Hello,

Our university robotics laboratory needs a small six-legged walking robot for research on exploring rough ground and tunnels unaided. We want ten a year for our own groups and partners.

It has to walk through a test tunnel 550 mm wide and 300 mm high with at least 40 mm of free height under its belly. Parked, it should fit a shelf space 500 mm wide, 450 mm deep and 250 mm high. One person carries it about, so please stay under 3 kg. It should notice when a foot meets the ground. The tunnels are dry but dusty, at up to 25 °C.

We will reuse equipment that we know:
- 11.1 V, 4,000 mAh battery packs, 135 x 40 x 23 mm, 290 g, with XT60 plugs. One must last half an hour of walking and be changed without tools.
- A depth camera, 90 x 25 x 25 mm, with two M3 threads 45 mm apart, and a tracking camera, 108 x 24.5 x 12.5 mm, with two M3 threads 50 mm apart. Both must see ahead past the moving legs.
- A single-board computer, 85 x 56 mm, with holes at 58 x 49 mm.

Students will knock it and snatch it up by whatever sticks out. It must survive 50 N forward or backward at its highest point and 40 N upward on any one foot. One switch must take the power from all joints within a tenth of a second, yet let the computer shut down properly.

This is a middle-priced research tool: good bought components are fine, but a broken part should be cheap to remake. Our prototyping workshop will build it. Ten a year will not pay for dedicated tooling, and one technician does all the assembly.

Kind regards

---

**What the tunnel and the students ask**

At an assumed 2.7 kg the robot weighs 26.5 N. It walks on alternating tripods, so one middle foot stands alone on its side. With that foot 161 mm from the centre line and the two opposite feet at 118 mm, it carries 26.5 × 118/279 = 11 N. The brief's 40 N on a foot is more than three times that. The other hard case is 50 N at the top, which bends whatever carries the cameras.

**Three joints a leg, with the feet close in**

Two joints a leg would save six actuators, but a planted foot could then not follow a straight line while the trunk moves on, and it would scrub. I take three: yaw, lift and knee, 18 in all.

A sprawled stance is steadier but costs torque. A foot 60 mm outside its lift axis asks 11 × 0.06 = 0.66 N m. I lean the femurs outward by about 30° and bring the shins back in, so that the middle feet stay within about 21 mm of their lift axes, which asks 11 × 0.021 = 0.23 N m. A 55 g smart servo with 1.5 N m at stall is advised for a fifth of that in steady motion, or 0.28 N m at 11.1 V. It fits, with little to spare. The narrow stance also suits the tunnel.

The servo reports its position in steps of 300/1024 = 0.29°, or 0.7 mm at the foot. Touchdown can be read from the lag between command and position, so there are no sensors or wires in the feet.

**Every link holds its servo on both faces**

An arm on the horn alone would leave the foot's load 21 mm to one side of the horn's face, on a plastic bearing. Each joint therefore has a fork, 42 mm inside with arms 5 mm thick. One arm is screwed to the horn. The other turns on an acetal bush, 8 mm across in an 8.2 mm hole, held by the servo's M3 idler thread. At stall each of the four horn screws carries 1.5/(4 × 0.008) = 47 N.

The lift and knee servos stand end to end. Each reaches 38.4 mm behind its axis, so the femur is 77 mm long, and two 3 mm plates on the flange screws are all that it needs. The coxa crosses two forks in one piece, with its axes 43 mm apart. The tibia's two blades run together into a stem under a rubber cap. Forks and plates are symmetric, so right and left legs use the same pieces.

**A trunk that opens below**

The pack could go in from above, but the boards lie over it and the shell lid is screwed on through five tabs. I load it from the belly instead. The pack is strapped to a hatch on the bench, and both go up into a 42 mm bay. Two thumb screws hold the hatch. The plug goes first, pushed by a finger through a straight 28 mm chute to a window beside its socket.

This slot nearly splits the chassis lengthwise. The hatch's four pegs tie the two sides together below, and a 2 mm acetal deck does so above. The deck also grips the yaw servos' upper flanges. In the parked stance, 40 N on the farthest foot, about 130 mm from its yaw axis, gives 5.2 N m, which the two flanges, 32 mm apart, take as a pair of 160 N forces.

**Seeing over the knees**

Cameras on the trunk's front would look into the front legs. An upright femur's knee reaches 48 + 77 + 11.5 = 136.5 mm in the trunk's frame. The tracking camera's lower edge is at 158 mm and the depth camera is above it, in a head on a short mast.

The mast is weakest at its upper foot screws: 50 N × 168 mm over a section 35.2 mm wide and 9 mm thick gives 17.7 MPa. The three screws under the head are more critical. They lie 10 mm above the edge about which the head tips, so each insert is pulled with 50 × 141/10/3 = 235 N.

**Power, heat and leads**

All 18 servos stalled draw 18 × 1.4 = 25 A, or 27 A with converter and lamp, behind a 30 A fuse. Three servos on one lead would put 4.2 A through 3 A plugs. Each leg therefore has two leads, one for yaw and one for lift and knee, each with its own fuse. The second lead runs in a loose bight round the yaw axis, about 72 mm between ties that stand up to 66 mm apart, so yaw bends it and does not pull it.

The rocker switch works two transistors on a hub board. One cuts the servo rail at once. The computer holds the other on until it has shut down.

A 25 mm fan blows across the computer. At 2 m³/h, half its free flow, 6.5 W warm the air by about 10 K.

**Making ten a year**

Moulds are out, and milled links would take hours each. Shell, chassis and links are printed in PETG, and a broken one is simply printed again. Printing decides how each piece lies: the mast on its side and the tibia on its front edge, so that bending runs along the layers. Fork holes are drilled in line afterwards. Flat pieces that suit sheet are laser-cut: the deck in acetal, the front lid and the camera carrier in aluminium. The idler bushes are turned.

**Assembly and service**

The yaw servos go on the chassis, then the deck, shell base, front housing and boards. The front legs come before the head. Both lids, the other four legs and the battery follow. To change a middle or rear leg, the technician takes off its hood, unplugs and unties its lead, removes four horn screws and the idler's screw and bush, and slides the leg outward.

**Check against the brief**

- *Tunnel:* met. Walking, it is about 440 mm wide over the middle knees and 242 mm high.
- *Belly clearance:* met. 54 mm under the chassis, 51 mm under the hatch and 47 mm under coxae and thumb screws.
- *Shelf:* met. About 415 mm wide, 385 mm deep and 206 mm high when parked.
- *Mass:* 2.7 kg by estimate, of which 0.99 kg is servos. To be weighed.
- *Half an hour:* 44 Wh at 65 W, with a quarter kept back, gives 0.51 h. To be tested, and there is no margin: above 66 W the gait must change.
- *50 N at the top:* not shown yet. The mast's 17.7 MPa is about a third of PETG's 50 MPa, but leaves out the notch at the screw holes, which must be worked out before release. The inserts under the head are to be pull-tested.
- *40 N on a foot:* to be tested on the links. In the parked stance the knee's lever of about 40 to 90 mm asks more than the 1.39 N m that the servo has at 11.1 V, so the leg gives way. The lift joint, below a nearly upright femur, has about the same lever. Under power the gears of both may take up to 40 × 0.09 = 3.6 N m, so the software must let a knee go limp once either joint is driven back, which isn't programmed yet, though that corner then sags. The test must include this and both joints' gears, and the design's release waits for it. Gears that fail call for stronger servos.
- *Touchdown sensing:* to be tested. The threshold needs tuning on a flat floor.
- *Rough ground:* to be tested. The gait so far lifts a foot by 15 mm.
- *Cameras:* met while it walks, as they look over the knees. A tibia raised to feel ahead can cross the view, so that motion must still be limited.
- *Switch:* designed to cut the drives in about 20 ms. To be tested, as is the computer's shutdown.
- *Battery change without tools:* designed for fingers, with thumb screws, a hook-and-loop strap and a plug. Whether they can turn the screws' locking patches is to be tested.
- *Reused battery, cameras and computer:* met. Each has a bay or screw holes to its own sizes.
- *Dust and heat:* to be tested. Servo sockets are open and the fan has no filter. It needs one, and the free sockets need caps; neither is in the model yet.
- *Remaking parts without tooling:* met. *Price:* not costed.

Three more weaknesses stay open. There are no brakes, so the trunk sinks when power is cut; the laboratory has yet to be asked about this. There are no hard stops, so the gait must keep the legs off each other and off the head, in every pose it uses. Rising from the crouch and drawing the feet in asks up to an estimated 0.56 N m for two seconds, twice the steady torque, so the servos' heating must be worked out.

design.py (build123d, millimetres) builds the pieces and their assembly, and ends with product, the parts list, where each made piece names the folder of its shop programs. Its other words: bodies: what moves as one, the first standing still; joins: how the copies of a body hold; joints: a tree, each at 0 in the pose drawn; cables: drawn only; order: each copy with the way it comes from, and how far; show: about six seconds of the product at work; yearly: how many are made in a year; spec: the ratings, loads, sizes and flows of such a product; drives: what moves each axis; tools: tool points with their payload; balances: it walks, flies, swims or balances. Part 1 of 3:

FILE: design.py
"""Six-legged research walker: 18 smart servos, printed links and shell, a camera head on a mast."""
import math

from build123d import *


# The trunk's pieces are drawn in the trunk's frame: x right, y forward, z up.

# ---- Skeleton
HIP_X, HIP_Y, MID_HIP_X, HIP_Z = 60, 120, 100, 48
COXA, FEMUR = 43, 77
FOOT_OUT, FOOT_DOWN = 44, 125  # centre of the foot from the knee, across and along the tibia's stem
TRUNK_PITCH, TRUNK_ROLL, TRUNK_DROP = -3.7, -4, 4.8
# name: hip x, hip y, heading of the yaw servo, hand (1 right, -1 left), yaw, femur's lean from upright
LEGS = {"right front": (HIP_X, HIP_Y, 45, 1, -34, 0), "right middle": (MID_HIP_X, 0, 0, 1, -40, -3), "right rear": (HIP_X, -HIP_Y, -45, 1, -2, 3),
        "left front": (-HIP_X, HIP_Y, 135, -1, 63, -2), "left middle": (-MID_HIP_X, 0, 180, -1, 15, 0), "left rear": (-HIP_X, -HIP_Y, 225, -1, -65, -2)}
# Limits stored in the servos, which could turn 300; the gait keeps the legs off each other and off the trunk
YAW_LIMIT, YAW_TO_MAST = 70, 25  # stops an upright front leg short of the head; there a tibia rises past level only with the femur leaning out
LIFT_LIMITS, KNEE_LIMITS = (-3, 177), (-8, 142)

# ---- Fasteners: those in horns, idlers, flanges, fan and hatch are bought with a nylon locking patch
M2_HOLE, M2_5_HOLE, M3_HOLE, M4_HOLE, M2_HEAD_ROOM = 2.4, 2.9, 3.4, 4.5, 4.4
M2_INSERT, M3_INSERT, MAST_INSERT, M4_INSERT = (3, 3), (4, 4), (4, 5.7), (5, 8.1)  # heat-set: hole, length
NUT_AF, NUT_T, FAN_NUT = 4, 1.6, (2.5, 5, 2)  # ISO 4032 M2; M2.5: thread, across flats, height
THUMB_SCREW, THUMB_HEAD, THUMB_GROOVES = (4, 10), (16, 3.5), 46  # DIN 653 M4 x 10
PILOT_SMALL, PILOT_LARGE = 1.8, 2.3  # for tapping screws 2.2 and 2.9
LEAD_IN = 0.5

# ---- Servo: Dynamixel AX-12A, 32 x 50 x 40; the output lies along z, the case runs to -x
SERVO_NOSE, SERVO_TAIL, SERVO_CORE, SERVO_W = 11.5, 38.4, 24.8, 32
FLANGE_Z, FLANGE_T, FLANGE_RIB, FLANGE_SPAN = 16, 2, 5.5, (-35, -2.5)
FLANGE_ROW, FLANGE_HOLES = 13.5, (-6.5, -14.5, -22.5, -30.5)
PANEL_Z, PANEL_W, PANEL_END = 19, 19.6, -33  # the raised middle of both faces
HORN_Z, HORN_D, HORN_T, HORN_PCD, SHAFT_D = 21, 22, 4.8, 16, 8
IDLER_BOSS_D, IDLER_BOSS_Z, IDLER_THREAD = 6.2, 20.8, 8.5
SOCKET_X, SOCKET_Y, SOCKET_DEPTH = -19.5, 4.7, 6
PLUG_W, PLUG_T, PLUG_H = 8.6, 3.9, 7.5  # Molex 5264, three pins at 2.5 mm
EH_SOCKET, EH_NOSE, EH_HEAD = (10, 3.8, 6), (8.5, 2.8, 4.5), (9.5, 3.8, 2.1)  # JST EH, three pins at 2.5 mm: width, thickness, height
PLUG_GRIP = 0.04  # a socket's springs hold its plug
USB_A, RJ45 = (12, 4.5), (11.7, 8)  # each plug's nose
USB_GRIP, NETWORK_GRIP = (15, 18, 7.5), (13, 14, 10)  # width, length, height
# Angled plugs: the nose's width, height and corner radius, then the grip's width and how far it stands out
USB_C, MICRO_B, MICRO_B3 = (8.25, 2.4, 1.15, 12, 7), (6.85, 1.8, 0.35, 10.6, 7), (12.25, 1.8, 0.35, 16, 11)
USB_NOSE_L, ANGLE_HEEL, ANGLE_REACH = 6.5, 3.5, 8
XT60, XT60_GRIP, XT60_PITCH = (13.5, 6, 7), (15.5, 8, 14), 7.2  # nose and sheathed grip: width, height, length
CASE_SCREW, CASE_SEAM = (9, 9.8), 10

# ---- Forks and idlers
FORK_IN, FORK_OUT, HUB_R = 21, 26, 11.5
PIVOT_HOLE, HORN_SINK = 8.2, 1.4  # both arms are drilled in line
HORN_SEAT_R, HORN_SEAT_H, HORN_SEAT_ARC = HORN_D / 2 + 0.1, 1.6, 80  # a fork slides on until this seat takes the horn's rim, which centres it
SUPPORT_RELIEF = 0.4  # on the one inner face that is printed on supports
BUSH_D, BUSH_L, BUSH_FLANGE_D, BUSH_FLANGE_T, BUSH_SINK_D, BUSH_SINK = 8, 5.6, 11.5, 1, 5.8, 3.2  # the fork turns on it with 0.2 of play
BUSH_BORE = 3.1  # the idler screw centres it

# ---- Coxa: x outward from the yaw axis, z from the servo's middle
COXA_FLARE = [(0, HUB_R), (7, 13.5), (14, 20), (24, FORK_OUT)]  # seen from above
COXA_CHEEK = [(COXA, HUB_R), (35, 13.8), (25, 21), (12, FORK_OUT)]  # seen from the side
COXA_LIFT_THROAT, COXA_YAW_THROAT = (15, 23.5), (21, 13)  # each: x at its tip, x where it is full width
COXA_WINDOW, COXA_WINDOW_R = 41.4, 14

# ---- Femur: z from the lift axis to the knee
PLATE_T, RAIL_IN, RAIL_OUT, RAIL_END = 3, 10.1, 16.5, 4
FEMUR_SCREWS = [(-FLANGE_ROW, 22.5), (-FLANGE_ROW, 30.5), (-FLANGE_ROW, FEMUR - 30.5), (-FLANGE_ROW, FEMUR - 14.5),
                (FLANGE_ROW, 14.5), (FLANGE_ROW, 30.5), (FLANGE_ROW, FEMUR - 30.5), (FLANGE_ROW, FEMUR - 22.5)]
LABEL_L, LABEL_W, LABEL_T, LABEL_X = 43, 20.6, 1.2, -14.5
LABELS = {"right rear": 1, "left middle": -1}  # on the knee servo's outer or inner face

# ---- Tibia: x outward from the knee, z up the stem
THIGH_SLOPE, SHIN_FRONT, SHOULDER_R = 18, 51.5, 22
TIBIA_INNER = [(11, -16.5), (22.5, -27.5), (28, -46), (30.5, -68), (34.5, -104)]
BLADE_SKEW = 55  # the blades curve in about lines that are tilted so far from square to the stem
BLADE_OUTER = [(FORK_OUT, -25), (22, -36.5), (16, -48.5), (10.6, -60.5), (6.6, -73), (5, -86)]  # y, distance across those lines
PEG_TOP, PEG_L, PEG_W, PEG_T, PEG_CHAMFER = -104, 23, 15, 10, 2.5
PEG_TEETH, TOOTH_DEPTH, TOOTH_L = (10, 17), 0.8, 4  # saw teeth that keep the cap on
FOOT_R, FOOT_RIM_D, FOOT_RIM_T, FOOT_GRIP = 9, 20.5, 2.5, 0.1

# ---- Hood over each yaw servo: x outward from the yaw axis
HOOD_BACK, HOOD_TIP, HOOD_HALF, HOOD_UNDER, HOOD_FOOT_END, HOOD_FOOT_T, HOOD_EDGE = -36.8, 15, 28, 83, -21, 3, 1
HOOD_APEX, HOOD_ROOT, HOOD_SHOULDER = (HOOD_BACK, 0, 102.5), (HOOD_BACK, RAIL_OUT, 89), (-19, 8, 98)
HOOD_WING, HOOD_SIDE, HOOD_CORNER, HOOD_KNEE = (-12, HOOD_HALF, 85), (8, 25, 84.5), (HOOD_TIP, 21.5, 84), (HOOD_FOOT_END, RAIL_OUT, 76)

# ---- Chassis
BELLY_Z, CHASSIS_FLOOR_Z, CHASSIS_TOP, DECK_T = 29, HIP_Z - FLANGE_Z, HIP_Z + FLANGE_Z, 2
DECK_TOP = CHASSIS_TOP + DECK_T
WALL = 2.4
CHASSIS_REAR, CHASSIS_FRONT, CHASSIS_HALF = -102, 104, 45
CHASSIS_PLAN = [(23.3, CHASSIS_REAR), (CHASSIS_HALF, -80.3), (CHASSIS_HALF, -33.3), (61.3, -17), (61.3, 17), (CHASSIS_HALF, 33.3), (CHASSIS_HALF, 80.3), (21.3, CHASSIS_FRONT)]
YAW_SCREWS = (FLANGE_HOLES[0], FLANGE_HOLES[3])
POST_D = 8
SHELL_POSTS, HOUSING_POSTS = [(36, -78), (52, 12)], [(22, 40.5), (14, 96)]
REAR_WINDOW, FRONT_WINDOW = (-77, -48, 46), (57.5, 78, 38)  # from y, to y, sill
LEDGE_W = 14
DECK_WINDOWS = [(0, -52, 54, 76), (0, 6, 84, 26), (0, 66, 30, 48), (34, 72, 14, 20), (-34, 72, 14, 20)]  # x, y, width, length
BATTERY_W, BATTERY_L, BATTERY_H, BATTERY_Z, BATTERY_END = 40, 135, 23, 39.5, -107.5
BATTERY_FRONT, WRAP_OPENING = BATTERY_END + BATTERY_L, (31, 14)
PAD_W, PAD_L, PAD_T = 30, 110, 1.5
STRAP_Y, STRAP_W, STRAP_T = -60, 16, 1.2
UNIT_SEAT_Z, EAR_T = 38, 3  # the front bay's thick floor seats its units and carries the mast past the windows
# The pack's bay and the room for its lead are open below; from there a straight chute takes the plug out of the right front window
BAY_HALF, BAY_FRONT, BAY_WALL, BAY_LEAD_IN = 21, BATTERY_FRONT + 1, 2.3, 1
LEAD_ROOM_HALF, LEAD_ROOM_FRONT = 17, 72
XT60_Y, XT60_Z, XT60_BODY, XT60_EAR_L, XT60_SCREWS = 50, 48, (16, 8.4, 13), 29, 22  # upright in the right wall, so that the whole grip of the plug stands outside
XT60_CUP, XT60_ROOM = (4.3, 4.5), 12.5  # its solder cups, and the room behind it for them and their sleeved wires
CONVERTER_AT, CONVERTER, CONVERTER_EARS = (-5, 83.5), (36, 16, 14), [(-22, 0), (22, 0)]

# ---- Battery hatch: the pack is strapped to it on the bench, and both go up into the belly
HATCH_T, HATCH_ROW, HATCH_SCREW_Y, HATCH_BOSS = 3, 28.5, -20, (12, 10)
HATCH_PLAN = [CHASSIS_PLAN[0], (35, -90.3), (35, 10), (25, 20), (25, 70), (19, 76)]
HATCH_Z, BED_Z = BELLY_Z - HATCH_T, BATTERY_Z - PAD_T
HATCH_SCREWS, HATCH_PEGS = [(HATCH_ROW, HATCH_SCREW_Y)], [(HATCH_ROW, 4), (HATCH_ROW, -86)]
HATCH_PEG, HATCH_PEG_PLAY = (8, 5), 0.5  # the pegs tie both sides of the bay together: 40 N on a middle foot pull on one with 160 N, 7 MPa
HATCH_PEG_SLOT = 1  # the rear pegs' holes are so much longer than wide, which takes up the prints' scatter in length
STOP_HALF, STOP_T, STOP_Z = 15, 3, 45  # the pack's front end lies against this rib, under its lead

# ---- Shell
SHELL_REAR, SHELL_FRONT, SHELL_HALF, WING_HALF = -107.5, 34, 48, 63
SHELL_PLAN = [(20, SHELL_REAR), (SHELL_HALF, -79.5), (SHELL_HALF, -35.5), (WING_HALF, -20.5), (WING_HALF, 20.5), (49.5, SHELL_FRONT)]
FLOOR_Z, SEAM_Z, EAVES_Z, RIDGE_Z = DECK_TOP + 2, 90.6, 110.5, 151.4
# each facet: a point on it, its slope, the heading that it faces
SHELL_FACETS = [((0, 0, RIDGE_Z), 25, 0), ((WING_HALF, 0, 108.8), 45, 0), ((0, SHELL_REAR, EAVES_Z), 52, -90), ((0, -95.8, 125.4), 35, -90),
                ((20, SHELL_REAR, EAVES_Z), 60, -45), ((0, 9, RIDGE_Z), 50, 90)]
LIP_H, LIP_T, LIP_PLAY, SEAM_GAP = 1.6, 1, 0.4, 0.4
DUCT_HALF, DUCT_Z = 29, (71, 108)  # opening between shell and front housing
LEAD_HOLE, LEAD_Z = 11, 78  # a servo plug passes it
# A saddle stands outside each hole, under the hood, and a tie holds both leads of the leg on it; x outward from the yaw axis, z
SADDLE, SADDLE_W = [(-38.5, DECK_TOP), (-34.5, DECK_TOP), (-29.5, 71), (-29.5, 75.7), (-38.5, 75.7)], 5
SADDLE_SLOT, SADDLE_TIE_Z, SADDLE_TIE_R = (-33.8, 71.9, 3.5, 2.6), 76.4, 4.8  # the slot: x, z, width, height
TAB_T, TAB_R, TAB_SINK, TAB_PAD_D, TAB_PAD_T = 2.5, 4.3, 1, 7, 2
SIDE_TAB_HOLES, REAR_TAB_HOLES = [(0, 13), (0, 5), (0, -8)], [(-3.6, 4.5), (3.6, 4.5), (0, -5.5)]  # across, up from the seam
SIDE_TABS = [(SHELL_HALF, -55, 0), (56.25, 27.25, 45)]  # x, y, heading
HUB_Z, BOARD_T = 73, 1.6
HUB_Y, HUB_W, HUB_L, HUB_HOLES = -46, 82, 62, [(x, y) for x in (-37, 37) for y in (-24, 24)]
HUB_COLUMN, HUB_ROW_PITCH = 32, 6.8
# Each socket: x, y, and the side on which its data pin lies. A leg has two: one for its yaw servo, one for the femur's pair.
HUB_SOCKETS = {f"{side} {leg} {load}": (hand * HUB_COLUMN, (2.5 - 2 * i - k) * HUB_ROW_PITCH, hand) for side, hand in (("right", 1), ("left", -1))
               for i, leg in enumerate(("front", "middle", "rear")) for k, load in enumerate(("yaw", "femur"))}
HUB_SOCKETS.update(converter=(-27, -26, -1), bus=(27, -26, 1), switch=(-10, 6, -1), lamp=(10, 6, 1), computer=(8, 12.5, -1))
SIGNAL_SOCKETS = ("bus", "computer")  # these are JST EH, so that no lead fits both them and the battery's voltage
HUB_INLET, HUB_FUSE, HUB_CAPACITORS = (12, -21.5), (-9, -21.5), [(1.5, -5), (12.5, -5)]
HUB_SOCKET_SIZE, CAPACITOR_SIZE = (4.9, 9.9, 6), (10, 16)
HUB_INLET_H, FUSE_HOLDER, FUSE = 16, (6.8, 16, 7.4), (3.8, 11, 17)
INLET_PIN_HOLE, HOLDER_PINS, HOLDER_PIN_HOLE = 4.5, (3.4, 9.92), 1.8  # for an XT60 and a Keystone 3568 holder
LEAD_WAY = (34, 12, 20)  # in the shell's floor: x, width, length; an XT60 plug passes it
ADAPTER_SIZE, ADAPTER_BACK, CRADLE = (48, 18, 14.6), -95.3, (1.6, 4, 30)  # it stands on end in a cradle, whose cheeks are so thick, deep and high
ADAPTER_USB = Plane((-ADAPTER_SIZE[0] / 2, 0, ADAPTER_SIZE[2] / 2), x_dir=(0, 1, 0), z_dir=(1, 0, 0))  # Micro-B in its end
ADAPTER_TTL, ADAPTER_RS485 = (Plane((x, -ADAPTER_SIZE[1] / 2, ADAPTER_SIZE[2] / 2), x_dir=(1, 0, 0), z_dir=(0, -1, 0)) for x in (-4, 11))  # JST EH in its side; the four-pin one stays free

# ---- Front housing with the computer
HOUSING_REAR, HOUSING_TOP, LID_T, HOUSING_BREAK = 34.3, 110.4, 1.5, 92
HOUSING_PLAN = [(SHELL_HALF, HOUSING_REAR), (SHELL_HALF, 79.5), (20, 107.5)]
HOUSING_FACETS = [((SHELL_HALF, 0, HOUSING_BREAK), 66, 0), ((0, 107.5, HOUSING_BREAK), 58, 90)]
LID_PLAN = [(39.8, HOUSING_REAR), (39.8, 87.7), (31.5, 96)]
LID_SCREWS, LID_CORBEL_H = [(33, 41), (32, 85)], 9
HOUSING_RIM, PORT_SILL_Y, CABLE_PORT = 2, 103, (38, 96)  # the port's width and sill
SWITCH_AT, SWITCH_RIM, SWITCH_CUT, SWITCH_DEPTH, SWITCH_TILT = (6, 64), (21, 15, 2), (19.2, 13), 12.5, 10
SWITCH_TAB, SWITCH_TABS = (0.8, 4.8, 7.5), [(0, 0), (7, 0)]
FLAG, FLAG_REACH = (4.4, 7.5, 11), 9  # insulated receptacles on its tabs, 5.8 above the computer's heat sink
ANCHOR_W, ANCHOR_REAR, ANCHOR_SLOT = 16, 95, (99, 91.5, 4, 2)  # a tie holds the head's cables on it; its slot: y, z, width, height
COMPUTER_Y, COMPUTER_Z, COMPUTER_W, COMPUTER_L, PORT_OVERHANG = 42.5, 74, 56, 85, 2.5  # Raspberry Pi 4, its ports reaching into the shell
COMPUTER_HOLES = [(x, y) for x in (-24.5, 24.5) for y in (39, -19)]  # 49 x 58
USB_PORTS, ETHERNET_PORT = [(-19, 4), (-19, 12.5), (-1, 4), (-1, 12.5)], (17.8, 7)  # x, height over the board; USB 2, then USB 3
HEADER_AT, HEADER_BASE, HEADER_PITCH, HEADER_PIN = (24.5, 10), 2.5, 2.54, (0.64, 6)  # 2 x 20 pins
HEADER_PLUG_H, FAN_PINS, LINK_PINS = 14, (6, 4), (9, 13, 11)  # one housing covers all pins; ground and 5 V; ground, hold and sense
POWER_INLET = Plane((-29.3, 31.3, BOARD_T + 1.6), x_dir=(0, -1, 0), z_dir=(1, 0, 0))  # its USB-C socket; the cable leaves downward
VIDEO_PORTS, VIDEO_PORT = (16.5, 3), (7.5, 7, 3)  # micro HDMI, which stand out as far as the USB-C socket: y; length, width, height
JACK_Y, JACK_D, JACK_OUT, JACK_BODY = -11.5, 6, 2.5, (12.5, 7, 6.2)  # its 3.5 mm audio jack, whose barrel stands out past the board's edge
JACK_PLAY, COMPUTER_LIFT = 1, 1  # both walls of the duct are notched for the jack; the board slides in so far above its posts
BOOT_STICK_L = 28  # it boots from a USB drive under the shell's lid, and its card slot stays empty
# A fan behind a grille in the left wall blows room air over and under the board and through its heat sink; the air leaves by the cable port and past the converter.
FAN_S, FAN_T, FAN_PITCH, FAN_HOLE, FAN_BORE, FAN_HUB, FAN_BLADES, FAN_STRUT = 25, 10, 20, 2.8, 22.6, 14, 7, (3.4, 1.8)
FAN_Y, FAN_PAD, GRILLE = 52.5, 1, (2.6, 4, 5)  # the grille's slots: width, pitch, number
FAN_WALL = FAN_T + FAN_PAD + WALL  # from its outlet face to the housing's outside
FAN = Plane((FAN_WALL - SHELL_HALF, FAN_Y, FLOOR_Z + FAN_S / 2 + 0.1), x_dir=(0, 1, 0), z_dir=(-1, 0, 0))  # its leads leave upward
FAN_SCREWS, FAN_SPOT = [(x, -FAN_PITCH / 2) for x in (-FAN_PITCH / 2, FAN_PITCH / 2)], (5.6, 0.6)  # the upper two, where a socket reaches their nuts; the spot face under their heads

# ---- Mast and head
HEAD_BACK, HEAD_FRONT, HEAD_BACK_T, HEAD_TOP = 144, 175, 3, 217.2
HEAD_OUTLINE = [(38, 76), (44, 82), (44, 147), (47, 150), (49.5, 150), (55.5, 156), (55.5, HEAD_TOP - 6), (49.5, HEAD_TOP)]  # x, z
HEAD_BLEND, HEAD_EDGE, HEAD_RIM = 4, 1, (3, 0.8, 0.5)  # a groove sets off the front rim: from the front, width, depth
MAST_W, MAST_T, MAST_SEAT_T = 42, 9, 8  # 50 N at the top of the head bend the mast with 18 MPa
MAST_PROFILE = [(CHASSIS_FRONT, BELLY_Z), (CHASSIS_FRONT + MAST_T, BELLY_Z), (CHASSIS_FRONT + MAST_T, 53), (HEAD_BACK, 68), (HEAD_BACK, 96), (HEAD_BACK - MAST_T, 96),
                (HEAD_BACK - MAST_T, 77), (CHASSIS_FRONT + MAST_T - 2, CHASSIS_TOP), (CHASSIS_FRONT, CHASSIS_TOP)]  # y, z
MAST_FOOT_SCREWS, MAST_TOP_SCREWS = [(x, z) for x in (-14, 14) for z in (37, 49)], [(x, 86) for x in (-16, 0, 16)]
NECK_RIBS, NECK_RIB_T, NECK_RIB_H = (95, 130), 3, (22, 7)
DEPTH_CAM_Z, DEPTH_CAM_Y, DEPTH_CAM, DEPTH_CAM_SCREWS = 202, 152, (90, 25, 25), 45  # RealSense D435: two M3 at 45
TRACK_CAM_Z, TRACK_CAM, TRACK_CAM_SCREWS = 170, (108, 24.5, 12.5), 50  # RealSense T265: two M3 at 50
DEPTH_SOCKET = Plane((-44.4, 0, 6.5), x_dir=(0, 0, -1), z_dir=(1, 0, 0))  # USB-C in its left end; the cable leaves downward
TRACK_SOCKET = Plane((-51, 0, 6.25), x_dir=(0, -1, 0), z_dir=(1, 0, 0))  # USB 3 Micro-B in its left end, plugged through a notch in the head
# That notch has round corners, and a ledge inside carries the wall's load past it and the shoulder into the neck
PLUG_NOTCH_R, NOTCH_LEDGE_W, NOTCH_LEDGE_Z = 3, 6, (145, 158, 183)  # the ledge's width at its top; its foot, knee and top
CARRIER_Y, CARRIER_T, CARRIER_W, CARRIER_SPAN, CARRIER_SCREWS = 157, 3, 66, (132, 184), (26.5, 150)
LAMP_Z, LAMP, LAMP_SCREWS = 139, (44, 12, 11), 53
CARRIER_THREADS = [(side * x, z) for x, z in (CARRIER_SCREWS, (LAMP_SCREWS / 2, LAMP_Z)) for side in (1, -1)]
VENT_X, VENT_Z, VENT_W = (7, 28.5), (163, 179.5), 3
VENT_HOLES, VENT_D = [(33.5, 172), (42, 172), (50, 172), (42, 164.5), (50, 164.5), (-37.5, 167)], 4
CABLE_SLOT, LAMP_NOTCH, NECK_WINDOW = (8.5, 148, 194), (42, 154, 9, 7), (-28, 118, 14, 16)  # a USB-A plug passes the slot
COVER_SPAN, COVER_W, COVER_T, COVER_RIB, COVER_SCREW, COVER_EAR = (158, 196), 10.5, 1.2, 5.5, (-8, 168.5), (7, 2)  # shuts the slot above its cable
COUPLER_AT, COUPLER_HEADING, COUPLER, COUPLER_EARS = (5.5, 170, 112.5), -45, (16, 16, 24), [(-13.5, 0), (13.5, 0)]
COUPLER_PLACE = Plane(COUPLER_AT, x_dir=(0, 0, 1), z_dir=Vector(1, 0, 0).rotate(Axis.Z, COUPLER_HEADING)).location

# ---- Leads
CORE_D, CORE_PITCH, LOOP_OUT = 1.5, 2.5, 41  # the legs' leads are three loose cores
LEAD_D, USB_D, POWER_D, THIN_D, LAMP_D, ETHERNET_D, FINE_D = 3, 4, 4, 2, 2.5, 5.5, 1
FINE_Z = 98  # the fan's pair and the link to the hub cross the computer at this height
COIL_AT, COIL_HEADING, COIL_TILT = (15, 95, 145), -28, 33
TIE_D, TIE_ANGLE, TIE_CENTRE, TIE_R, TIE_TAIL = 1.5, 225, (32, 8), 14, 20
COXA_TIE, COXA_TIE_R = (18.5, 20.5, 21), 9  # round the bar between the two forks
COXA_LEAD = (COXA_TIE[0], 24.8, 26.2)  # where that tie holds the lead
# About 72 of lead lie between the saddle's tie and that one, which stand up to 66 apart. What is spare bows out beside the yaw axis, under the hood.
BIGHT, BIGHT_TURN = 11, 125  # how far it bows with the ties in line, and the bend that would take the bow up

# ---- Gait
# It is parked in a crouch, and rises and levels its trunk before it walks. The feet then stand close under the lift axes,
# and those on the floor move back together along straight lines. The coxae clear the floor by 47.
# Walking on three feet asks at most 0.23 N m of a servo (0.28 is its steady torque at 11.1 V), standing on six 0.11;
# getting up and drawing the feet in asks up to 0.56 for two seconds, of 1.39 at stall.
WALK_BELLY, HALF_STRIDE, CORNER_TRACK, MIDDLE_TRACK = 54, 20, 118, 161
SWING_SPEED, BEAT = 270, 0.1  # degrees a second, and the least time of a move
SWING = [(-1, 0, 6), (-0.5, 19, 12), (0, 26, 15), (0.5, 19, 12), (1, 0, 6), (1, 0, 0)]  # a lifted foot: place in the stride, outward, upward
TRIPOD = ("left front", "right middle", "left rear")  # these and the other three take turns
SET_ORDER = ("right middle", "right rear", "left middle", "left front", "right front", "left rear")  # out of the resting pose, one at a time

BASE = (Align.CENTER, Align.CENTER, Align.MIN)
TOP = (Align.CENTER, Align.CENTER, Align.MAX)


def mirrored(half):
    """Points on the right, then their twins on the left."""
    return [*half, *[(-x, y) for x, y in reversed(half)]]


def heading(angle):
    return Vector(math.cos(math.radians(angle)), math.sin(math.radians(angle)), 0)


def hip_place(leg):
    x, y, angle = LEGS[leg][:3]
    return Pos(x, y, 0) * Rot(0, 0, angle)


def rear_view(y):
    """A plane at y on which x and z read as they are; its normal points rearward."""
    return Plane.XZ.offset(-y)


def tab_planes():
    """The planes of the five tabs on the shell, each with its holes; z points out of the wall."""
    spots = [(0, SHELL_REAR, -90, REAR_TAB_HOLES)] + [(s * x, y, 90 - s * (90 - a), SIDE_TAB_HOLES) for x, y, a in SIDE_TABS for s in (1, -1)]
    return [(Plane((x, y, SEAM_Z), x_dir=heading(a + 90), z_dir=heading(a)), holes) for x, y, a, holes in spots]


def plan_sketch(half, inset=0):
    with BuildSketch() as plan:
        Polygon(*mirrored(half), align=None)
        if inset:
            offset(amount=-inset, kind=Kind.INTERSECTION)
    return plan.sketch


def prism(half, z0, z1, inset=0, facets=()):
    """The plan from z0 to z1, less its facets on both sides, all moved in by inset."""
    with BuildPart() as body:
        extrude(Pos(0, 0, z0) * plan_sketch(half, inset), amount=z1 - z0, dir=(0, 0, 1))
        for (x, y, z), slope, angle in facets:
            for side in (1,) if abs(angle) == 90 else (1, -1):
                normal = heading(90 - side * (90 - angle)) * math.sin(math.radians(slope)) + Vector(0, 0, math.cos(math.radians(slope)))
                split(bisect_by=Plane((side * x, y, z), z_dir=normal).offset(-inset), keep=Keep.BOTTOM)
    return body.part


def tongue_sketch():
    """The forked seat of one yaw servo's flange."""
    with BuildSketch() as tongue:
        with Locations((FLANGE_SPAN[1], 0)):
            Rectangle(SERVO_TAIL, 2 * RAIL_OUT, align=(Align.MAX, Align.CENTER))
        fillet(tongue.vertices().group_by(Axis.X)[-1], 3)
        with Locations((PANEL_END - 0.3, 0)):
            Rectangle(SERVO_TAIL, 2 * RAIL_IN, align=(Align.MIN, Align.CENTER), mode=Mode.SUBTRACT)
        Circle(HUB_R, mode=Mode.SUBTRACT)
        with Locations(*[(x, y) for x in YAW_SCREWS for y in (-FLANGE_ROW, FLANGE_ROW)]):
            Circle(M2_HOLE / 2, mode=Mode.SUBTRACT)
    return tongue.sketch


def pivot_cutter(clock, leading):
    """What a fork loses about its axis z. Both arms take either the horn's screws or the idler bush; the edge that goes on first has a lead-in."""
    with BuildPart() as cutter:
        with BuildSketch(Plane.XZ):
            r = PIVOT_HOLE / 2
            Polygon((0, FORK_IN - 0.1), (r + LEAD_IN, FORK_IN - 0.1), (r, FORK_IN + LEAD_IN - 0.1), (r, FORK_OUT - LEAD_IN + 0.1), (r + LEAD_IN, FORK_OUT + 0.1), (0, FORK_OUT + 0.1), align=None)
        revolve(axis=Axis.Z)
        with BuildSketch(Plane.XZ.rotated((0, 0, leading - 70))):
            Polygon((HUB_R - 0.8, FORK_IN - 0.1), (HUB_R + 0.1, FORK_IN - 0.1), (HUB_R + 0.1, FORK_IN + 0.8), align=None)
        revolve(axis=Axis.Z, revolution_arc=140)
        with Locations((0, 0, FORK_OUT - HORN_SINK)), PolarLocations(HORN_PCD / 2, 4, clock):
            Cylinder(M2_HEAD_ROOM / 2, HORN_SINK + 0.1, align=BASE)
            Cylinder(M2_HOLE / 2, FORK_OUT - FORK_IN, align=TOP)
        mirror(about=Plane.XY)
    return cutter.part


def horn_seat(toward):
    """The seat for a horn's rim on the lower arm of a fork about z, on the side of its link."""
    with BuildPart() as seat:
        with BuildSketch(Plane.XZ.rotated((0, 0, toward - HORN_SEAT_ARC / 2))):
            r, floor, top = HORN_SEAT_R, -FORK_IN - 0.1, HORN_SEAT_H - FORK_IN
            Polygon((r, floor), (r + 1.5 + top - floor, floor), (r + 1.5, top), (r, top), align=None)
        revolve(axis=Axis.Z, revolution_arc=HORN_SEAT_ARC)
    return seat.part


# ---------------------------------------------------------------- legs
def make_coxa():
    with BuildPart() as coxa:
        with BuildSketch():  # from above: the yaw hub widens into the lift fork
            with BuildLine():
                CenterArc((0, 0), HUB_R, 180, -90)
                Spline(*COXA_FLARE, tangents=[(1, 0), (1, 0)])
                Polyline(COXA_FLARE[-1], (COXA + 2 * HUB_R, FORK_OUT), (COXA + 2 * HUB_R, FORK_IN), (COXA_LIFT_THROAT[1], FORK_IN))
                Bezier((COXA_LIFT_THROAT[1], FORK_IN), (COXA_LIFT_THROAT[0] + 3, FORK_IN - 4), (COXA_LIFT_THROAT[0], 8), (COXA_LIFT_THROAT[0], 0))
                mirror(about=Plane.XZ)
            make_face()
        extrude(amount=FORK_OUT + 1, both=True)
        with BuildSketch(Plane.XZ):  # from the side: the lift hub widens into the yaw fork
            with BuildLine():
                CenterArc((COXA, 0), HUB_R, 0, 90)
                Spline(*COXA_CHEEK, tangents=[(-1, 0), (-1, 0)])
                Polyline(COXA_CHEEK[-1], (-2 * HUB_R, FORK_OUT), (-2 * HUB_R, FORK_IN), (COXA_YAW_THROAT[1], FORK_IN))
                Bezier((COXA_YAW_THROAT[1], FORK_IN), (COXA_YAW_THROAT[0] - 3, FORK_IN), (COXA_YAW_THROAT[0], 10), (COXA_YAW_THROAT[0], 0))
                mirror(about=Plane.XZ)
            make_face()
        extrude(amount=FORK_OUT + 1, both=True, mode=Mode.INTERSECT)
        with BuildSketch(Plane.YZ):  # the window where the two throats meet
            RectangleRounded(COXA_WINDOW, COXA_WINDOW, COXA_WINDOW_R)
        extrude(amount=COXA, mode=Mode.SUBTRACT)
        add(pivot_cutter(0, 180), mode=Mode.SUBTRACT)
        add(horn_seat(0))
        with Locations((0, 0, FORK_IN - 0.1)):
            Cylinder(HUB_R + 3, SUPPORT_RELIEF + 0.1, align=BASE, mode=Mode.SUBTRACT)
        with Locations(Plane.XZ.location * Pos(COXA, 0, 0)):
            add(pivot_cutter(0, 0), mode=Mode.SUBTRACT)
            add([horn_seat(180), horn_seat(180).mirror(Plane.XY)])
    return coxa.part


def make_femur_plate():
    with BuildPart() as plate:
        with BuildSketch() as outline:
            with Locations((0, FEMUR / 2)):
                RectangleRounded(2 * RAIL_OUT, FEMUR + 2 * (FLANGE_HOLES[1] + RAIL_END), 3)
            with Locations((0, 0), (0, FEMUR)):  # the servos' raised panels locate it
                RectangleRounded(2 * RAIL_IN, 2 * (0.3 - PANEL_END), 1.2, mode=Mode.SUBTRACT)
            tips = outline.vertices().group_by(Axis.Y)
            chamfer([v for v in tips[0] + tips[-1] if abs(v.X) < RAIL_IN + 0.1], 1)
            with Locations(*FEMUR_SCREWS):
                Circle(M2_HOLE / 2, mode=Mode.SUBTRACT)
        extrude(amount=PLATE_T)
    return plate.part


def make_label_plate():
    with BuildPart() as label:
        with BuildSketch() as outline:
            Rectangle(LABEL_L, LABEL_W)
            chamfer(outline.vertices().group_by(Axis.X)[-1], 2.5)
        extrude(amount=LABEL_T)
    return label.part


def peg_sketch(grip=0):
    with BuildSketch() as peg:
        Rectangle(PEG_W - grip, PEG_T - grip)
        chamfer(peg.vertices(), PEG_CHAMFER)
    return peg.sketch


def make_tibia():
    slope = math.radians(THIGH_SLOPE)
    crown = (HUB_R * math.sin(slope), HUB_R * math.cos(slope))
    shoulder = (SHIN_FRONT, crown[1] - (SHIN_FRONT - crown[0]) * math.tan(slope))
    blade, crotch = FORK_OUT - FORK_IN, (0.5, BLADE_OUTER[-1][1] + 6)
    with BuildPart() as tibia:
        with BuildSketch(Plane.XZ):  # from the side
            with BuildLine():
                CenterArc((0, 0), HUB_R, 90 - THIGH_SLOPE, 180)
                FilletPolyline(crown, shoulder, (SHIN_FRONT, PEG_TOP), radius=SHOULDER_R)
                Line((SHIN_FRONT, PEG_TOP), TIBIA_INNER[-1])
                Spline((-crown[0], -crown[1]), *TIBIA_INNER, tangents=[heading(-THIGH_SLOPE), heading(-82)])
            make_face()
        extrude(amount=FORK_OUT + 1, both=True)
        with BuildSketch(Plane.YZ.rotated((0, -BLADE_SKEW, 0))):  # two blades that run together into the stem
            with BuildLine():
                Polyline(BLADE_OUTER[0], (FORK_OUT, 2 * HUB_R), (FORK_IN, 2 * HUB_R), (FORK_IN, BLADE_OUTER[0][1]))
                Spline(*BLADE_OUTER, tangents=[(0, -1), (0, -1)])
                Spline(*[(y - blade, z) for y, z in BLADE_OUTER[:-1]], crotch, tangents=[(0, -1), (-0.1, -1)])
                Polyline(crotch, (0, crotch[1]), (0, -FOOT_DOWN), (blade, -FOOT_DOWN), BLADE_OUTER[-1])
            make_face()
            mirror(about=Plane.YZ)
        extrude(amount=FOOT_DOWN, both=True, mode=Mode.INTERSECT)
        extrude(Pos(FOOT_OUT, 0, PEG_TOP) * peg_sketch(), amount=PEG_L, dir=(0, 0, -1))
        chamfer(tibia.faces().sort_by(Axis.Z)[0].edges(), 1)
        with BuildSketch(Plane.YZ.offset(FOOT_OUT)):
            with Locations(*[(PEG_T / 2, PEG_TOP - z) for z in PEG_TEETH]):
                Polygon((-TOOTH_DEPTH, 0), (0.1, 0), (0.1, TOOTH_L), align=None)
            mirror(about=Plane.YZ)
        extrude(amount=PEG_W, both=True, mode=Mode.SUBTRACT)
        with Locations(Plane.XZ.location):
            add(pivot_cutter(-THIGH_SLOPE, 180 - THIGH_SLOPE), mode=Mode.SUBTRACT)
            add([horn_seat(-THIGH_SLOPE), horn_seat(-THIGH_SLOPE).mirror(Plane.XY)])
    return tibia.part


def make_foot():
    top = FOOT_DOWN + PEG_TOP
    with BuildPart() as foot:
        with BuildSketch(Plane.XZ):
            with BuildLine():
                CenterArc((0, 0), FOOT_R, -90, 90)
                Polyline((FOOT_R, 0), (FOOT_R, top - FOOT_RIM_T - 1), (FOOT_RIM_D / 2, top - FOOT_RIM_T), (FOOT_RIM_D / 2, top - 0.6), (FOOT_RIM_D / 2 - 0.6, top), (0, top), (0, -FOOT_R))
            make_face()
        revolve(axis=Axis.Z)
        extrude(Pos(0, 0, top) * peg_sketch(FOOT_GRIP), amount=PEG_L, dir=(0, 0, -1), mode=Mode.SUBTRACT)  # its round bore of 12.5 is drawn as stretched over the peg
    return foot.part


def make_idler_bush():
    """The flange's face is at z = 0."""
    r, length = BUSH_D / 2, BUSH_L + BUSH_FLANGE_T
    with BuildPart() as bush:
        with BuildSketch(Plane.XZ):
            Polygon((BUSH_SINK_D / 2, 0), (BUSH_FLANGE_D / 2, 0), (BUSH_FLANGE_D / 2, -BUSH_FLANGE_T), (r, -BUSH_FLANGE_T), (r, LEAD_IN - length),
                    (r - LEAD_IN, -length), (BUSH_BORE / 2, -length), (BUSH_BORE / 2, -BUSH_SINK), (BUSH_SINK_D / 2, -BUSH_SINK), align=None)
        revolve(axis=Axis.Z)
    return bush.part


def make_hood():
    twin = lambda p: (p[0], -p[1], p[2])
    facets = [(HOOD_APEX, HOOD_SHOULDER, twin(HOOD_SHOULDER)), (HOOD_SHOULDER, HOOD_CORNER, twin(HOOD_CORNER)), (HOOD_APEX, HOOD_ROOT, HOOD_SHOULDER), (HOOD_SHOULDER, HOOD_ROOT, HOOD_WING),
              (HOOD_SHOULDER, HOOD_WING, HOOD_SIDE), (HOOD_SHOULDER, HOOD_SIDE, HOOD_CORNER), (HOOD_ROOT, HOOD_KNEE, HOOD_WING)]
    facets += [(a, b, (*b[:2], 0)) for a, b in ((HOOD_WING, HOOD_SIDE), (HOOD_SIDE, HOOD_CORNER))]  # the rim, which the upright femur just clears
    with BuildPart() as hood:
        with BuildSketch(Plane.XZ):
            Polygon((HOOD_BACK, HOOD_KNEE[2]), (HOOD_FOOT_END, HOOD_KNEE[2]), (HOOD_WING[0] - 1, HOOD_UNDER), (HOOD_TIP, HOOD_UNDER), (HOOD_TIP, HOOD_APEX[2] + 1), (HOOD_BACK, HOOD_APEX[2] + 1), align=None)
        extrude(amount=-HOOD_HALF)
        for a, b, c in facets:
            normal = (Vector(b) - Vector(a)).cross(Vector(c) - Vector(a))
            outward = normal if normal.dot(Vector(a) - Vector(HOOD_FOOT_END, 0, HOOD_UNDER)) > 0 else -normal
            split(bisect_by=Plane(a, z_dir=outward), keep=Keep.BOTTOM)
        with Locations((HOOD_BACK, 0, DECK_TOP)):
            Box(HOOD_FOOT_END - HOOD_BACK, RAIL_OUT, HOOD_ROOT[2] - DECK_TOP, align=(Align.MIN,) * 3)
            Box(HOOD_TIP - HOOD_BACK, 2 * RAIL_IN, HOOD_UNDER - DECK_TOP, align=(Align.MIN, Align.CENTER, Align.MIN), mode=Mode.SUBTRACT)  # way for the plugs and leads
        back = hood.faces().sort_by(Axis.X)[0].edges()
        chamfer([e for e in back if max(v.Y for v in e.vertices()) > RAIL_OUT - 0.1 and e.center().Z > DECK_TOP + 0.1], HOOD_EDGE)
        with BuildSketch(Plane.XY.offset(DECK_TOP + HOOD_FOOT_T)):  # the driver's slot
            with Locations((YAW_SCREWS[1], FLANGE_ROW + HOOD_HALF / 2)):
                SlotCenterToCenter(HOOD_HALF, M2_HEAD_ROOM, rotation=90)
        extrude(amount=HOOD_APEX[2], mode=Mode.SUBTRACT)
        with Locations((YAW_SCREWS[1], FLANGE_ROW, DECK_TOP)):
            Cylinder(M2_HOLE / 2, HOOD_FOOT_T, align=BASE, mode=Mode.SUBTRACT)
        mirror(about=Plane.XZ)
    return hood.part


# ---------------------------------------------------------------- trunk
def converter_screws():
    return [(CONVERTER_AT[0] + x, CONVERTER_AT[1] + y) for x, y in CONVERTER_EARS]


def bay_sketch(grown=0):
    """The opening in the belly: the pack's bay, and ahead of it the room for its lead."""
    with BuildSketch() as bay:
        Polygon(*mirrored([(BAY_HALF, BATTERY_END), (BAY_HALF, BAY_FRONT), (LEAD_ROOM_HALF, BAY_FRONT), (LEAD_ROOM_HALF, LEAD_ROOM_FRONT)]), align=None)
        if grown:
            offset(amount=grown, kind=Kind.INTERSECTION)
    return bay.sketch


def chute_sketch():
    """The way of the battery's plug, from the lead's room to the right front window."""
    rear, front = FRONT_WINDOW[:2]
    mouth = LEAD_ROOM_HALF - 1
    with BuildSketch() as chute:
        Polygon((mouth, rear), (CHASSIS_HALF, rear), (CHASSIS_HALF, front), (mouth + front - LEAD_ROOM_FRONT, front), (mouth, LEAD_ROOM_FRONT), align=None)
    return chute.sketch


def strap_slots():
    with BuildPart() as slots:
        with Locations(*[(x, STRAP_Y, HATCH_Z) for x in (0.5 - BATTERY_W / 2 - WALL, BATTERY_W / 2 + WALL - 0.5)]):
            Box(2 * WALL, STRAP_W + 2, CHASSIS_TOP - HATCH_Z, align=BASE)
    return slots.part


def make_chassis():
    height, posts = CHASSIS_TOP - BELLY_Z, mirrored(SHELL_POSTS + HOUSING_POSTS)
    socket_h, socket_w, socket_l = XT60_BODY
    with BuildPart() as chassis:
        add(prism(CHASSIS_PLAN, BELLY_Z, CHASSIS_TOP))
        add(prism(CHASSIS_PLAN, CHASSIS_FLOOR_Z, CHASSIS_TOP, WALL), mode=Mode.SUBTRACT)
        for leg in LEGS:
            extrude(hip_place(leg) * Pos(0, 0, BELLY_Z) * tongue_sketch(), amount=CHASSIS_FLOOR_Z - BELLY_Z, dir=(0, 0, 1))
        with BuildSketch(Plane.XY.offset(BELLY_Z)):  # the walls of bay and chute, and the socket's seat
            add(bay_sketch(BAY_WALL))
            offset(chute_sketch(), amount=BAY_WALL, kind=Kind.INTERSECTION, mode=Mode.ADD)
            with Locations((CHASSIS_HALF, FRONT_WINDOW[0])):
                Rectangle(CHASSIS_HALF - LEAD_ROOM_HALF, 2 * (FRONT_WINDOW[0] - XT60_Y), align=(Align.MAX, Align.MAX))
            add(plan_sketch(CHASSIS_PLAN), mode=Mode.INTERSECT)
        extrude(amount=height)
        extrude(Pos(0, 0, UNIT_SEAT_Z) * chute_sketch(), amount=height, dir=(0, 0, 1), mode=Mode.SUBTRACT)
        for side in (1, -1):
            with Locations((side * (CHASSIS_HALF - LEDGE_W / 2), sum(REAR_WINDOW[:2]) / 2, BELLY_Z)):
                Box(LEDGE_W, REAR_WINDOW[1] - REAR_WINDOW[0], REAR_WINDOW[2] - BELLY_Z, align=BASE)
            for y0, y1, sill in (REAR_WINDOW, FRONT_WINDOW):
                with Locations((side * CHASSIS_HALF, (y0 + y1) / 2, sill)):
                    Box(3 * WALL, y1 - y0, height, align=BASE, mode=Mode.SUBTRACT)
        with Locations((0, CHASSIS_FRONT, BELLY_Z)):  # pad for the mast
            Box(MAST_W - 2, MAST_SEAT_T, height, align=(Align.CENTER, Align.MAX, Align.MIN))
        with Locations(*[(x, y, BELLY_Z) for x, y in posts]):
            Cylinder(POST_D / 2, height, align=BASE)
        with BuildSketch(Plane.XY.offset(BELLY_Z)):
            add(plan_sketch(CHASSIS_PLAN))
            with Locations((0, BAY_FRONT)):
                Rectangle(2 * CHASSIS_HALF, BATTERY_L, align=(Align.CENTER, Align.MIN), mode=Mode.INTERSECT)
        extrude(amount=UNIT_SEAT_Z - BELLY_Z)
        extrude(Pos(0, 0, BELLY_Z) * bay_sketch(), amount=height, dir=(0, 0, 1), mode=Mode.SUBTRACT)
        loft([Pos(0, 0, BELLY_Z) * bay_sketch(BAY_LEAD_IN), Pos(0, 0, BELLY_Z + 1.5 * BAY_LEAD_IN) * bay_sketch()], ruled=True, mode=Mode.SUBTRACT)
        add(strap_slots(), mode=Mode.SUBTRACT)
        with Locations(*[(x, y, BELLY_Z) for x, y in mirrored(HATCH_SCREWS)]):
            Box(HATCH_BOSS[0], *HATCH_BOSS, align=BASE)
            Cylinder(M4_INSERT[0] / 2, HATCH_BOSS[1], align=BASE, mode=Mode.SUBTRACT)
        with BuildSketch(Plane.XY.offset(BELLY_Z)):
            width = HATCH_PEG[0] + HATCH_PEG_PLAY
            with Locations(*mirrored(HATCH_PEGS[:1])):
                Circle(width / 2)
            with Locations(*mirrored(HATCH_PEGS[1:])):
                SlotCenterToCenter(HATCH_PEG_SLOT, width, rotation=90)
        extrude(amount=HATCH_PEG[1], mode=Mode.SUBTRACT)
        with Locations((CHASSIS_HALF - WALL, XT60_Y, XT60_Z - XT60_EAR_L / 2 - 0.5)):  # the socket drops in with its wires on, and slides out into the wall
            Box(socket_l + XT60_ROOM - WALL, socket_w + 0.6, height, align=(Align.MAX, Align.CENTER, Align.MIN), mode=Mode.SUBTRACT)
        with Locations((CHASSIS_HALF - socket_l - XT60_CUP[1] / 2, XT60_Y, UNIT_SEAT_Z)):  # their way to the rear
            Box(POWER_D + 3, 2 * socket_w, height, align=(Align.CENTER, Align.MAX, Align.MIN), mode=Mode.SUBTRACT)
        with BuildSketch(Plane.YZ.offset(CHASSIS_HALF)):
            with Locations((XT60_Y, XT60_Z)):
                Rectangle(socket_w + 0.4, socket_h + 0.4)
                with GridLocations(0, XT60_SCREWS, 1, 2):
                    Circle(M2_5_HOLE / 2)
        extrude(amount=-WALL, mode=Mode.SUBTRACT)
        with Locations(*[(x, y, CHASSIS_TOP) for x, y in posts]):
            Hole(M3_INSERT[0] / 2, M3_INSERT[1] + 3)
        with Locations(*[(x, y, UNIT_SEAT_Z) for x, y in converter_screws()]):
            Hole(PILOT_LARGE / 2, 7.5)
        with Locations(*[(x, CHASSIS_FRONT, z) for x, z in MAST_FOOT_SCREWS]):
            Cylinder(MAST_INSERT[0] / 2, 2 * (MAST_SEAT_T + 1), rotation=(90, 0, 0), mode=Mode.SUBTRACT)
    return chassis.part

def make_battery_hatch():
    with BuildPart() as hatch:
        add(prism(HATCH_PLAN, HATCH_Z, BELLY_Z))
        chamfer(hatch.faces().sort_by(Axis.Z)[0].edges(), HATCH_T / 2)  # it slides over stones
        with Locations((0, BATTERY_FRONT, BELLY_Z)):  # the pack's bed and its stop
            Box(BATTERY_W, BATTERY_FRONT - CHASSIS_REAR, BED_Z - BELLY_Z, align=(Align.CENTER, Align.MAX, Align.MIN))
            Box(2 * STOP_HALF, STOP_T, STOP_Z - BELLY_Z, align=(Align.CENTER, Align.MIN, Align.MIN))
        with Locations(*[(x, y, BELLY_Z) for x, y in mirrored(HATCH_PEGS)]):
            Cylinder(HATCH_PEG[0] / 2, HATCH_PEG[1], align=BASE)
        chamfer(hatch.edges().filter_by(GeomType.CIRCLE).group_by(Axis.Z)[-1], 2 * LEAD_IN)
        with Locations(*[(x, y, BELLY_Z) for x, y in mirrored(HATCH_SCREWS)]):
            Hole(M4_HOLE / 2, HATCH_T)
        add(strap_slots(), mode=Mode.SUBTRACT)
    return hatch.part


def make_deck():
    with BuildPart() as deck:
        with BuildSketch():
            add(plan_sketch(CHASSIS_PLAN))
            for leg in LEGS:
                add(hip_place(leg) * tongue_sketch())
            for x, y, width, length in DECK_WINDOWS:
                with Locations((x, y)):
                    RectangleRounded(width, length, 5, mode=Mode.SUBTRACT)
            with Locations(*mirrored(SHELL_POSTS + HOUSING_POSTS)):
                Circle(M3_HOLE / 2, mode=Mode.SUBTRACT)
        extrude(amount=DECK_T)
    return deck.part


def tab_seats(upper):
    """Pads inside the wall and the inserts' holes, for the tab screws above or below the seam."""
    spots = [plane.location * Pos(x, y, 0) for plane, holes in tab_planes() for x, y in holes if (y > 0) == upper]
    with BuildPart() as pads:
        with Locations(*spots), Locations((0, 0, -WALL / 2)):
            Cone(TAB_PAD_D / 2 - 1, TAB_PAD_D / 2 + 1, WALL / 2 + TAB_PAD_T, align=TOP)
    with BuildPart() as holes:
        with Locations(*spots):
            Cylinder(M2_INSERT[0] / 2, 2 * (WALL + TAB_PAD_T + 0.5))
    return pads.part, holes.part


def lead_holes(legs):
    with BuildPart() as holes:
        with Locations(*[hip_place(leg) * Pos(HOOD_BACK, 0, LEAD_Z) for leg in legs]):
            Cylinder(LEAD_HOLE / 2, 3 * WALL, rotation=(0, 90, 0))
    return holes.part


def saddles(legs):
    with BuildPart() as saddle:
        with BuildSketch(Plane.XZ):
            Polygon(*SADDLE, align=None)
            with Locations(SADDLE_SLOT[:2]):
                Rectangle(*SADDLE_SLOT[2:], mode=Mode.SUBTRACT)
        extrude(amount=SADDLE_W / 2, both=True)
        fillet(saddle.faces().sort_by(Axis.Z)[-1].edges().sort_by(Axis.X)[-1], 1.5)
    return [hip_place(leg) * saddle.part for leg in legs]


def duct():
    with BuildPart() as opening:
        with Locations((0, SHELL_FRONT, DUCT_Z[0])):
            Box(2 * DUCT_HALF, 3 * WALL, DUCT_Z[1] - DUCT_Z[0], align=BASE)
    return opening.part


def jack_room():
    """The notch in the duct's left side for the computer's audio jack; its roof slopes, so that it prints."""
    side, top = -COMPUTER_W / 2 - JACK_OUT - JACK_PLAY, COMPUTER_Z + BOARD_T + JACK_D + COMPUTER_LIFT
    with BuildPart() as room:
        with BuildSketch(rear_view(SHELL_FRONT - WALL)):
            Polygon((side, DUCT_Z[0]), (-DUCT_HALF, DUCT_Z[0]), (-DUCT_HALF, top - DUCT_HALF - side), (side, top), align=None)
        extrude(amount=SHELL_FRONT - HOUSING_REAR - 2 * WALL)
    return room.part


def board_posts(spots):
    """Posts up to each (x, y, z), and their pilot holes."""
    with BuildPart() as posts:
        for x, y, z in spots:
            with Locations((x, y, FLOOR_Z)):
                Cylinder(3, z - FLOOR_Z, align=BASE)
    with BuildPart() as pilots:
        with Locations(*spots):
            Cylinder(PILOT_SMALL / 2, 6, align=TOP)
    return posts.part, pilots.part


def make_shell_base():
    legs, (cheek, depth, high) = [leg for leg in LEGS if "front" not in leg], CRADLE
    pads, holes = tab_seats(False)
    posts, pilots = board_posts([(x, HUB_Y + y, HUB_Z) for x, y in HUB_HOLES] + [(x, COMPUTER_Y + y, COMPUTER_Z) for x, y in COMPUTER_HOLES if y < 0])
    with BuildPart() as base:
        add(prism(SHELL_PLAN, DECK_TOP, SEAM_Z - SEAM_GAP))
        add(prism(SHELL_PLAN, DECK_TOP, SEAM_Z, SEAM_GAP))
        add(prism(SHELL_PLAN, DECK_TOP, SEAM_Z + LIP_H, WALL - LIP_T))
        add(prism(SHELL_PLAN, FLOOR_Z, RIDGE_Z, WALL), mode=Mode.SUBTRACT)
        add(pads)
        with Locations(*[(x, y, FLOOR_Z) for x, y in mirrored(SHELL_POSTS)]):
            Hole(M3_HOLE / 2, 3)
        with BuildSketch(Plane.XY.offset(DECK_TOP)), Locations((0, DECK_WINDOWS[1][1])):  # air and power leads from below
            with GridLocations(8, 0, 7, 1):
                Rectangle(4, LEAD_WAY[2])
            with GridLocations(2 * LEAD_WAY[0], 0, 2, 1):
                RectangleRounded(*LEAD_WAY[1:], 2)
        extrude(amount=FLOOR_Z - DECK_TOP, mode=Mode.SUBTRACT)
        for cutter in (holes, duct(), jack_room(), lead_holes(legs)):
            add(cutter, mode=Mode.SUBTRACT)
        add(saddles(legs))
        with BuildSketch(Plane.XY.offset(FLOOR_Z)), Locations((0, ADAPTER_BACK + depth)):  # the bus adapter's cradle
            Rectangle(ADAPTER_SIZE[1] + 0.4 + 2 * cheek, depth + WALL, align=(Align.CENTER, Align.MAX))
            Rectangle(ADAPTER_SIZE[1] + 0.4, depth, align=(Align.CENTER, Align.MAX), mode=Mode.SUBTRACT)
        extrude(amount=high)
        add(posts)
        add(pilots, mode=Mode.SUBTRACT)
    return base.part


def make_shell_lid():
    pads, holes = tab_seats(True)
    with BuildPart() as lid:
        add(prism(SHELL_PLAN, SEAM_Z, RIDGE_Z + 1, 0, SHELL_FACETS))
        add(prism(SHELL_PLAN, FLOOR_Z, RIDGE_Z + 1, WALL, SHELL_FACETS), mode=Mode.SUBTRACT)
        add(pads)
        add(prism(SHELL_PLAN, FLOOR_Z, SEAM_Z + LIP_H + LIP_PLAY, WALL - LIP_T - LIP_PLAY), mode=Mode.SUBTRACT)
        for cutter in (holes, duct()):
            add(cutter, mode=Mode.SUBTRACT)
    return lid.part


def make_side_tab():
    with BuildPart() as tab:
        with BuildSketch():
            SlotCenterPoint((0, (SIDE_TAB_HOLES[0][1] + SIDE_TAB_HOLES[-1][1]) / 2), SIDE_TAB_HOLES[0], 2 * TAB_R)
        extrude(amount=TAB_T)
        chamfer(tab.faces().sort_by(Axis.Z)[-1].edges(), LEAD_IN)
        with Locations(*[(x, y, TAB_T) for x, y in SIDE_TAB_HOLES]):
            CounterBoreHole(M2_HOLE / 2, M2_HEAD_ROOM / 2, TAB_SINK)
    return tab.part


def make_rear_tab():
    with BuildPart() as tab:
        with BuildSketch() as outline:
            SlotCenterPoint((0, REAR_TAB_HOLES[0][1]), REAR_TAB_HOLES[1], 2 * TAB_R)
            with Locations(REAR_TAB_HOLES[2]):
                Circle(TAB_R)
            Polygon(*mirrored([(TAB_R, REAR_TAB_HOLES[2][1]), (TAB_R + 1.5, REAR_TAB_HOLES[0][1])]), align=None)
        extrude(amount=TAB_T)
        with Locations(*[(x, y, TAB_T) for x, y in REAR_TAB_HOLES]):
            CounterBoreHole(M2_HOLE / 2, M2_HEAD_ROOM / 2, TAB_SINK)
    return tab.part


def make_front_housing():
    (rear_x, rear_y), (front_x, front_y) = LID_SCREWS
    posts, pilots = board_posts([(x, COMPUTER_Y + y, COMPUTER_Z) for x, y in COMPUTER_HOLES if y > 0])
    wall, sill, legs = HOUSING_PLAN[-1][1] - WALL / 2, CABLE_PORT[1], [leg for leg in LEGS if "front" in leg]
    with BuildPart() as housing:
        add(prism(HOUSING_PLAN, DECK_TOP, HOUSING_TOP, 0, HOUSING_FACETS))
        add(prism(HOUSING_PLAN, FLOOR_Z, HOUSING_TOP + 1, WALL, HOUSING_FACETS), mode=Mode.SUBTRACT)
        with BuildSketch(Plane.XY.offset(HOUSING_BREAK)):  # blunts the inner edges of the slanted walls, at the top and at the port
            with Locations((0, HOUSING_REAR)):
                Rectangle(2 * (LID_PLAN[0][0] - HOUSING_RIM), LID_PLAN[-1][1] - HOUSING_RIM - HOUSING_REAR, align=(Align.CENTER, Align.MIN))
                Rectangle(CABLE_PORT[0], PORT_SILL_Y - HOUSING_REAR, align=(Align.CENTER, Align.MIN))
            add(plan_sketch(HOUSING_PLAN, WALL), mode=Mode.INTERSECT)
        extrude(amount=HOUSING_TOP, mode=Mode.SUBTRACT)
        for side in (1, -1):
            with BuildSketch(Plane.YZ.offset(side * (rear_x + 1))):  # corbel on the rear wall
                root, tip, chin = HOUSING_REAR + WALL / 2, rear_y + POST_D / 2, HOUSING_TOP - LID_CORBEL_H
                Polygon((root, HOUSING_TOP), (root, chin - tip + root), (tip, chin), (tip, HOUSING_TOP), align=None)
            extrude(amount=POST_D / 2 + 1, both=True)
            with BuildSketch(Plane((side * front_x, front_y, 0), x_dir=heading(90 - side * 45), z_dir=heading(-side * 45))):  # corbel on the slanted wall
                Polygon((-4, HOUSING_TOP), (-4, HOUSING_TOP - 8), (6, HOUSING_TOP - 20), (6, HOUSING_TOP), align=None)
            extrude(amount=POST_D / 2, both=True)
        with Locations(*[(x, y, HOUSING_TOP) for x, y in mirrored(LID_SCREWS)]):
            Hole(M3_INSERT[0] / 2, M3_INSERT[1] + 3)
        add(posts)
        add(pilots, mode=Mode.SUBTRACT)
        with BuildSketch(Plane.YZ):
            Polygon((wall, sill - 19), (wall, HOUSING_BREAK), (wall - 2.5, sill), (ANCHOR_REAR, sill), (ANCHOR_REAR, sill - 7), align=None)
            with Locations(ANCHOR_SLOT[:2]):
                Rectangle(*ANCHOR_SLOT[2:], mode=Mode.SUBTRACT)
        extrude(amount=ANCHOR_W / 2, both=True)
        with Locations(*[(x, y, FLOOR_Z) for x, y in mirrored(HOUSING_POSTS)]):
            Hole(M3_HOLE / 2, 3)
        for x, y, width, length in DECK_WINDOWS[3:]:  # air and the converter's lead from the bay below
            with Locations((x, y, DECK_TOP)):
                Box(width, length, FLOOR_Z - DECK_TOP, align=BASE, mode=Mode.SUBTRACT)
        with Locations((0, HOUSING_REAR, DUCT_Z[0])):
            Box(2 * DUCT_HALF, 2 * WALL, HOUSING_TOP, align=BASE, mode=Mode.SUBTRACT)
        add(jack_room(), mode=Mode.SUBTRACT)
        with Locations((0, HOUSING_PLAN[-1][1] - 7, CABLE_PORT[1])):
            Box(CABLE_PORT[0], 16, HOUSING_TOP, align=BASE, mode=Mode.SUBTRACT)
        add(lead_holes(legs), mode=Mode.SUBTRACT)
        add(saddles(legs))
        with BuildSketch(FAN.offset(FAN_T)):  # the fan's seat
            Rectangle(FAN_S, FAN_S + 0.4)
            Circle(FAN_BORE / 2, mode=Mode.SUBTRACT)
        extrude(amount=FAN_PAD + WALL / 2)
        with BuildSketch(FAN.offset(FAN_T)):
            with GridLocations(GRILLE[1], 0, GRILLE[2], 1):
                Rectangle(GRILLE[0], FAN_S)
            Circle(FAN_BORE / 2 - 0.8, mode=Mode.INTERSECT)
            with Locations(*FAN_SCREWS):
                Circle(M2_5_HOLE / 2)
        extrude(amount=FAN_PAD + WALL, mode=Mode.SUBTRACT)
        with Locations(FAN.offset(FAN_WALL)), Locations(*FAN_SCREWS):
            Cylinder(FAN_SPOT[0] / 2, FAN_SPOT[1], align=TOP, mode=Mode.SUBTRACT)
    return housing.part


def make_front_lid():
    with BuildPart() as lid:
        with BuildSketch() as outline:
            add(plan_sketch(LID_PLAN))
            fillet(outline.vertices(), 2)
            with Locations(*mirrored(LID_SCREWS)):
                Circle(M3_HOLE / 2, mode=Mode.SUBTRACT)
            with Locations(SWITCH_AT):
                Rectangle(*SWITCH_CUT, rotation=90, mode=Mode.SUBTRACT)
        extrude(amount=LID_T)
    return lid.part


def make_hub_board():
    with BuildPart() as board:
        with BuildSketch():
            Rectangle(HUB_W, HUB_L)
            with Locations(*HUB_HOLES):
                Circle(1.35, mode=Mode.SUBTRACT)
            with Locations(HUB_INLET), GridLocations(0, XT60_PITCH, 1, 2):
                Circle(INLET_PIN_HOLE / 2, mode=Mode.SUBTRACT)
            with Locations(HUB_FUSE), GridLocations(*HOLDER_PINS, 2, 2):
                Circle(HOLDER_PIN_HOLE / 2, mode=Mode.SUBTRACT)
        extrude(amount=BOARD_T)
    return board.part


# ---------------------------------------------------------------- head
def make_mast():
    with BuildPart() as mast:
        with BuildSketch(Plane.YZ):
            Polygon(*MAST_PROFILE, align=None)
        extrude(amount=MAST_W / 2, both=True)
        with Locations(*[(x, CHASSIS_FRONT, z) for x, z in MAST_FOOT_SCREWS], *[(x, HEAD_BACK, z) for x, z in MAST_TOP_SCREWS]):
            Cylinder(M3_HOLE / 2, 2 * MAST_T, rotation=(90, 0, 0), mode=Mode.SUBTRACT)
    return mast.part


def pair(spacing, z):
    return [(-spacing / 2, z), (spacing / 2, z)]
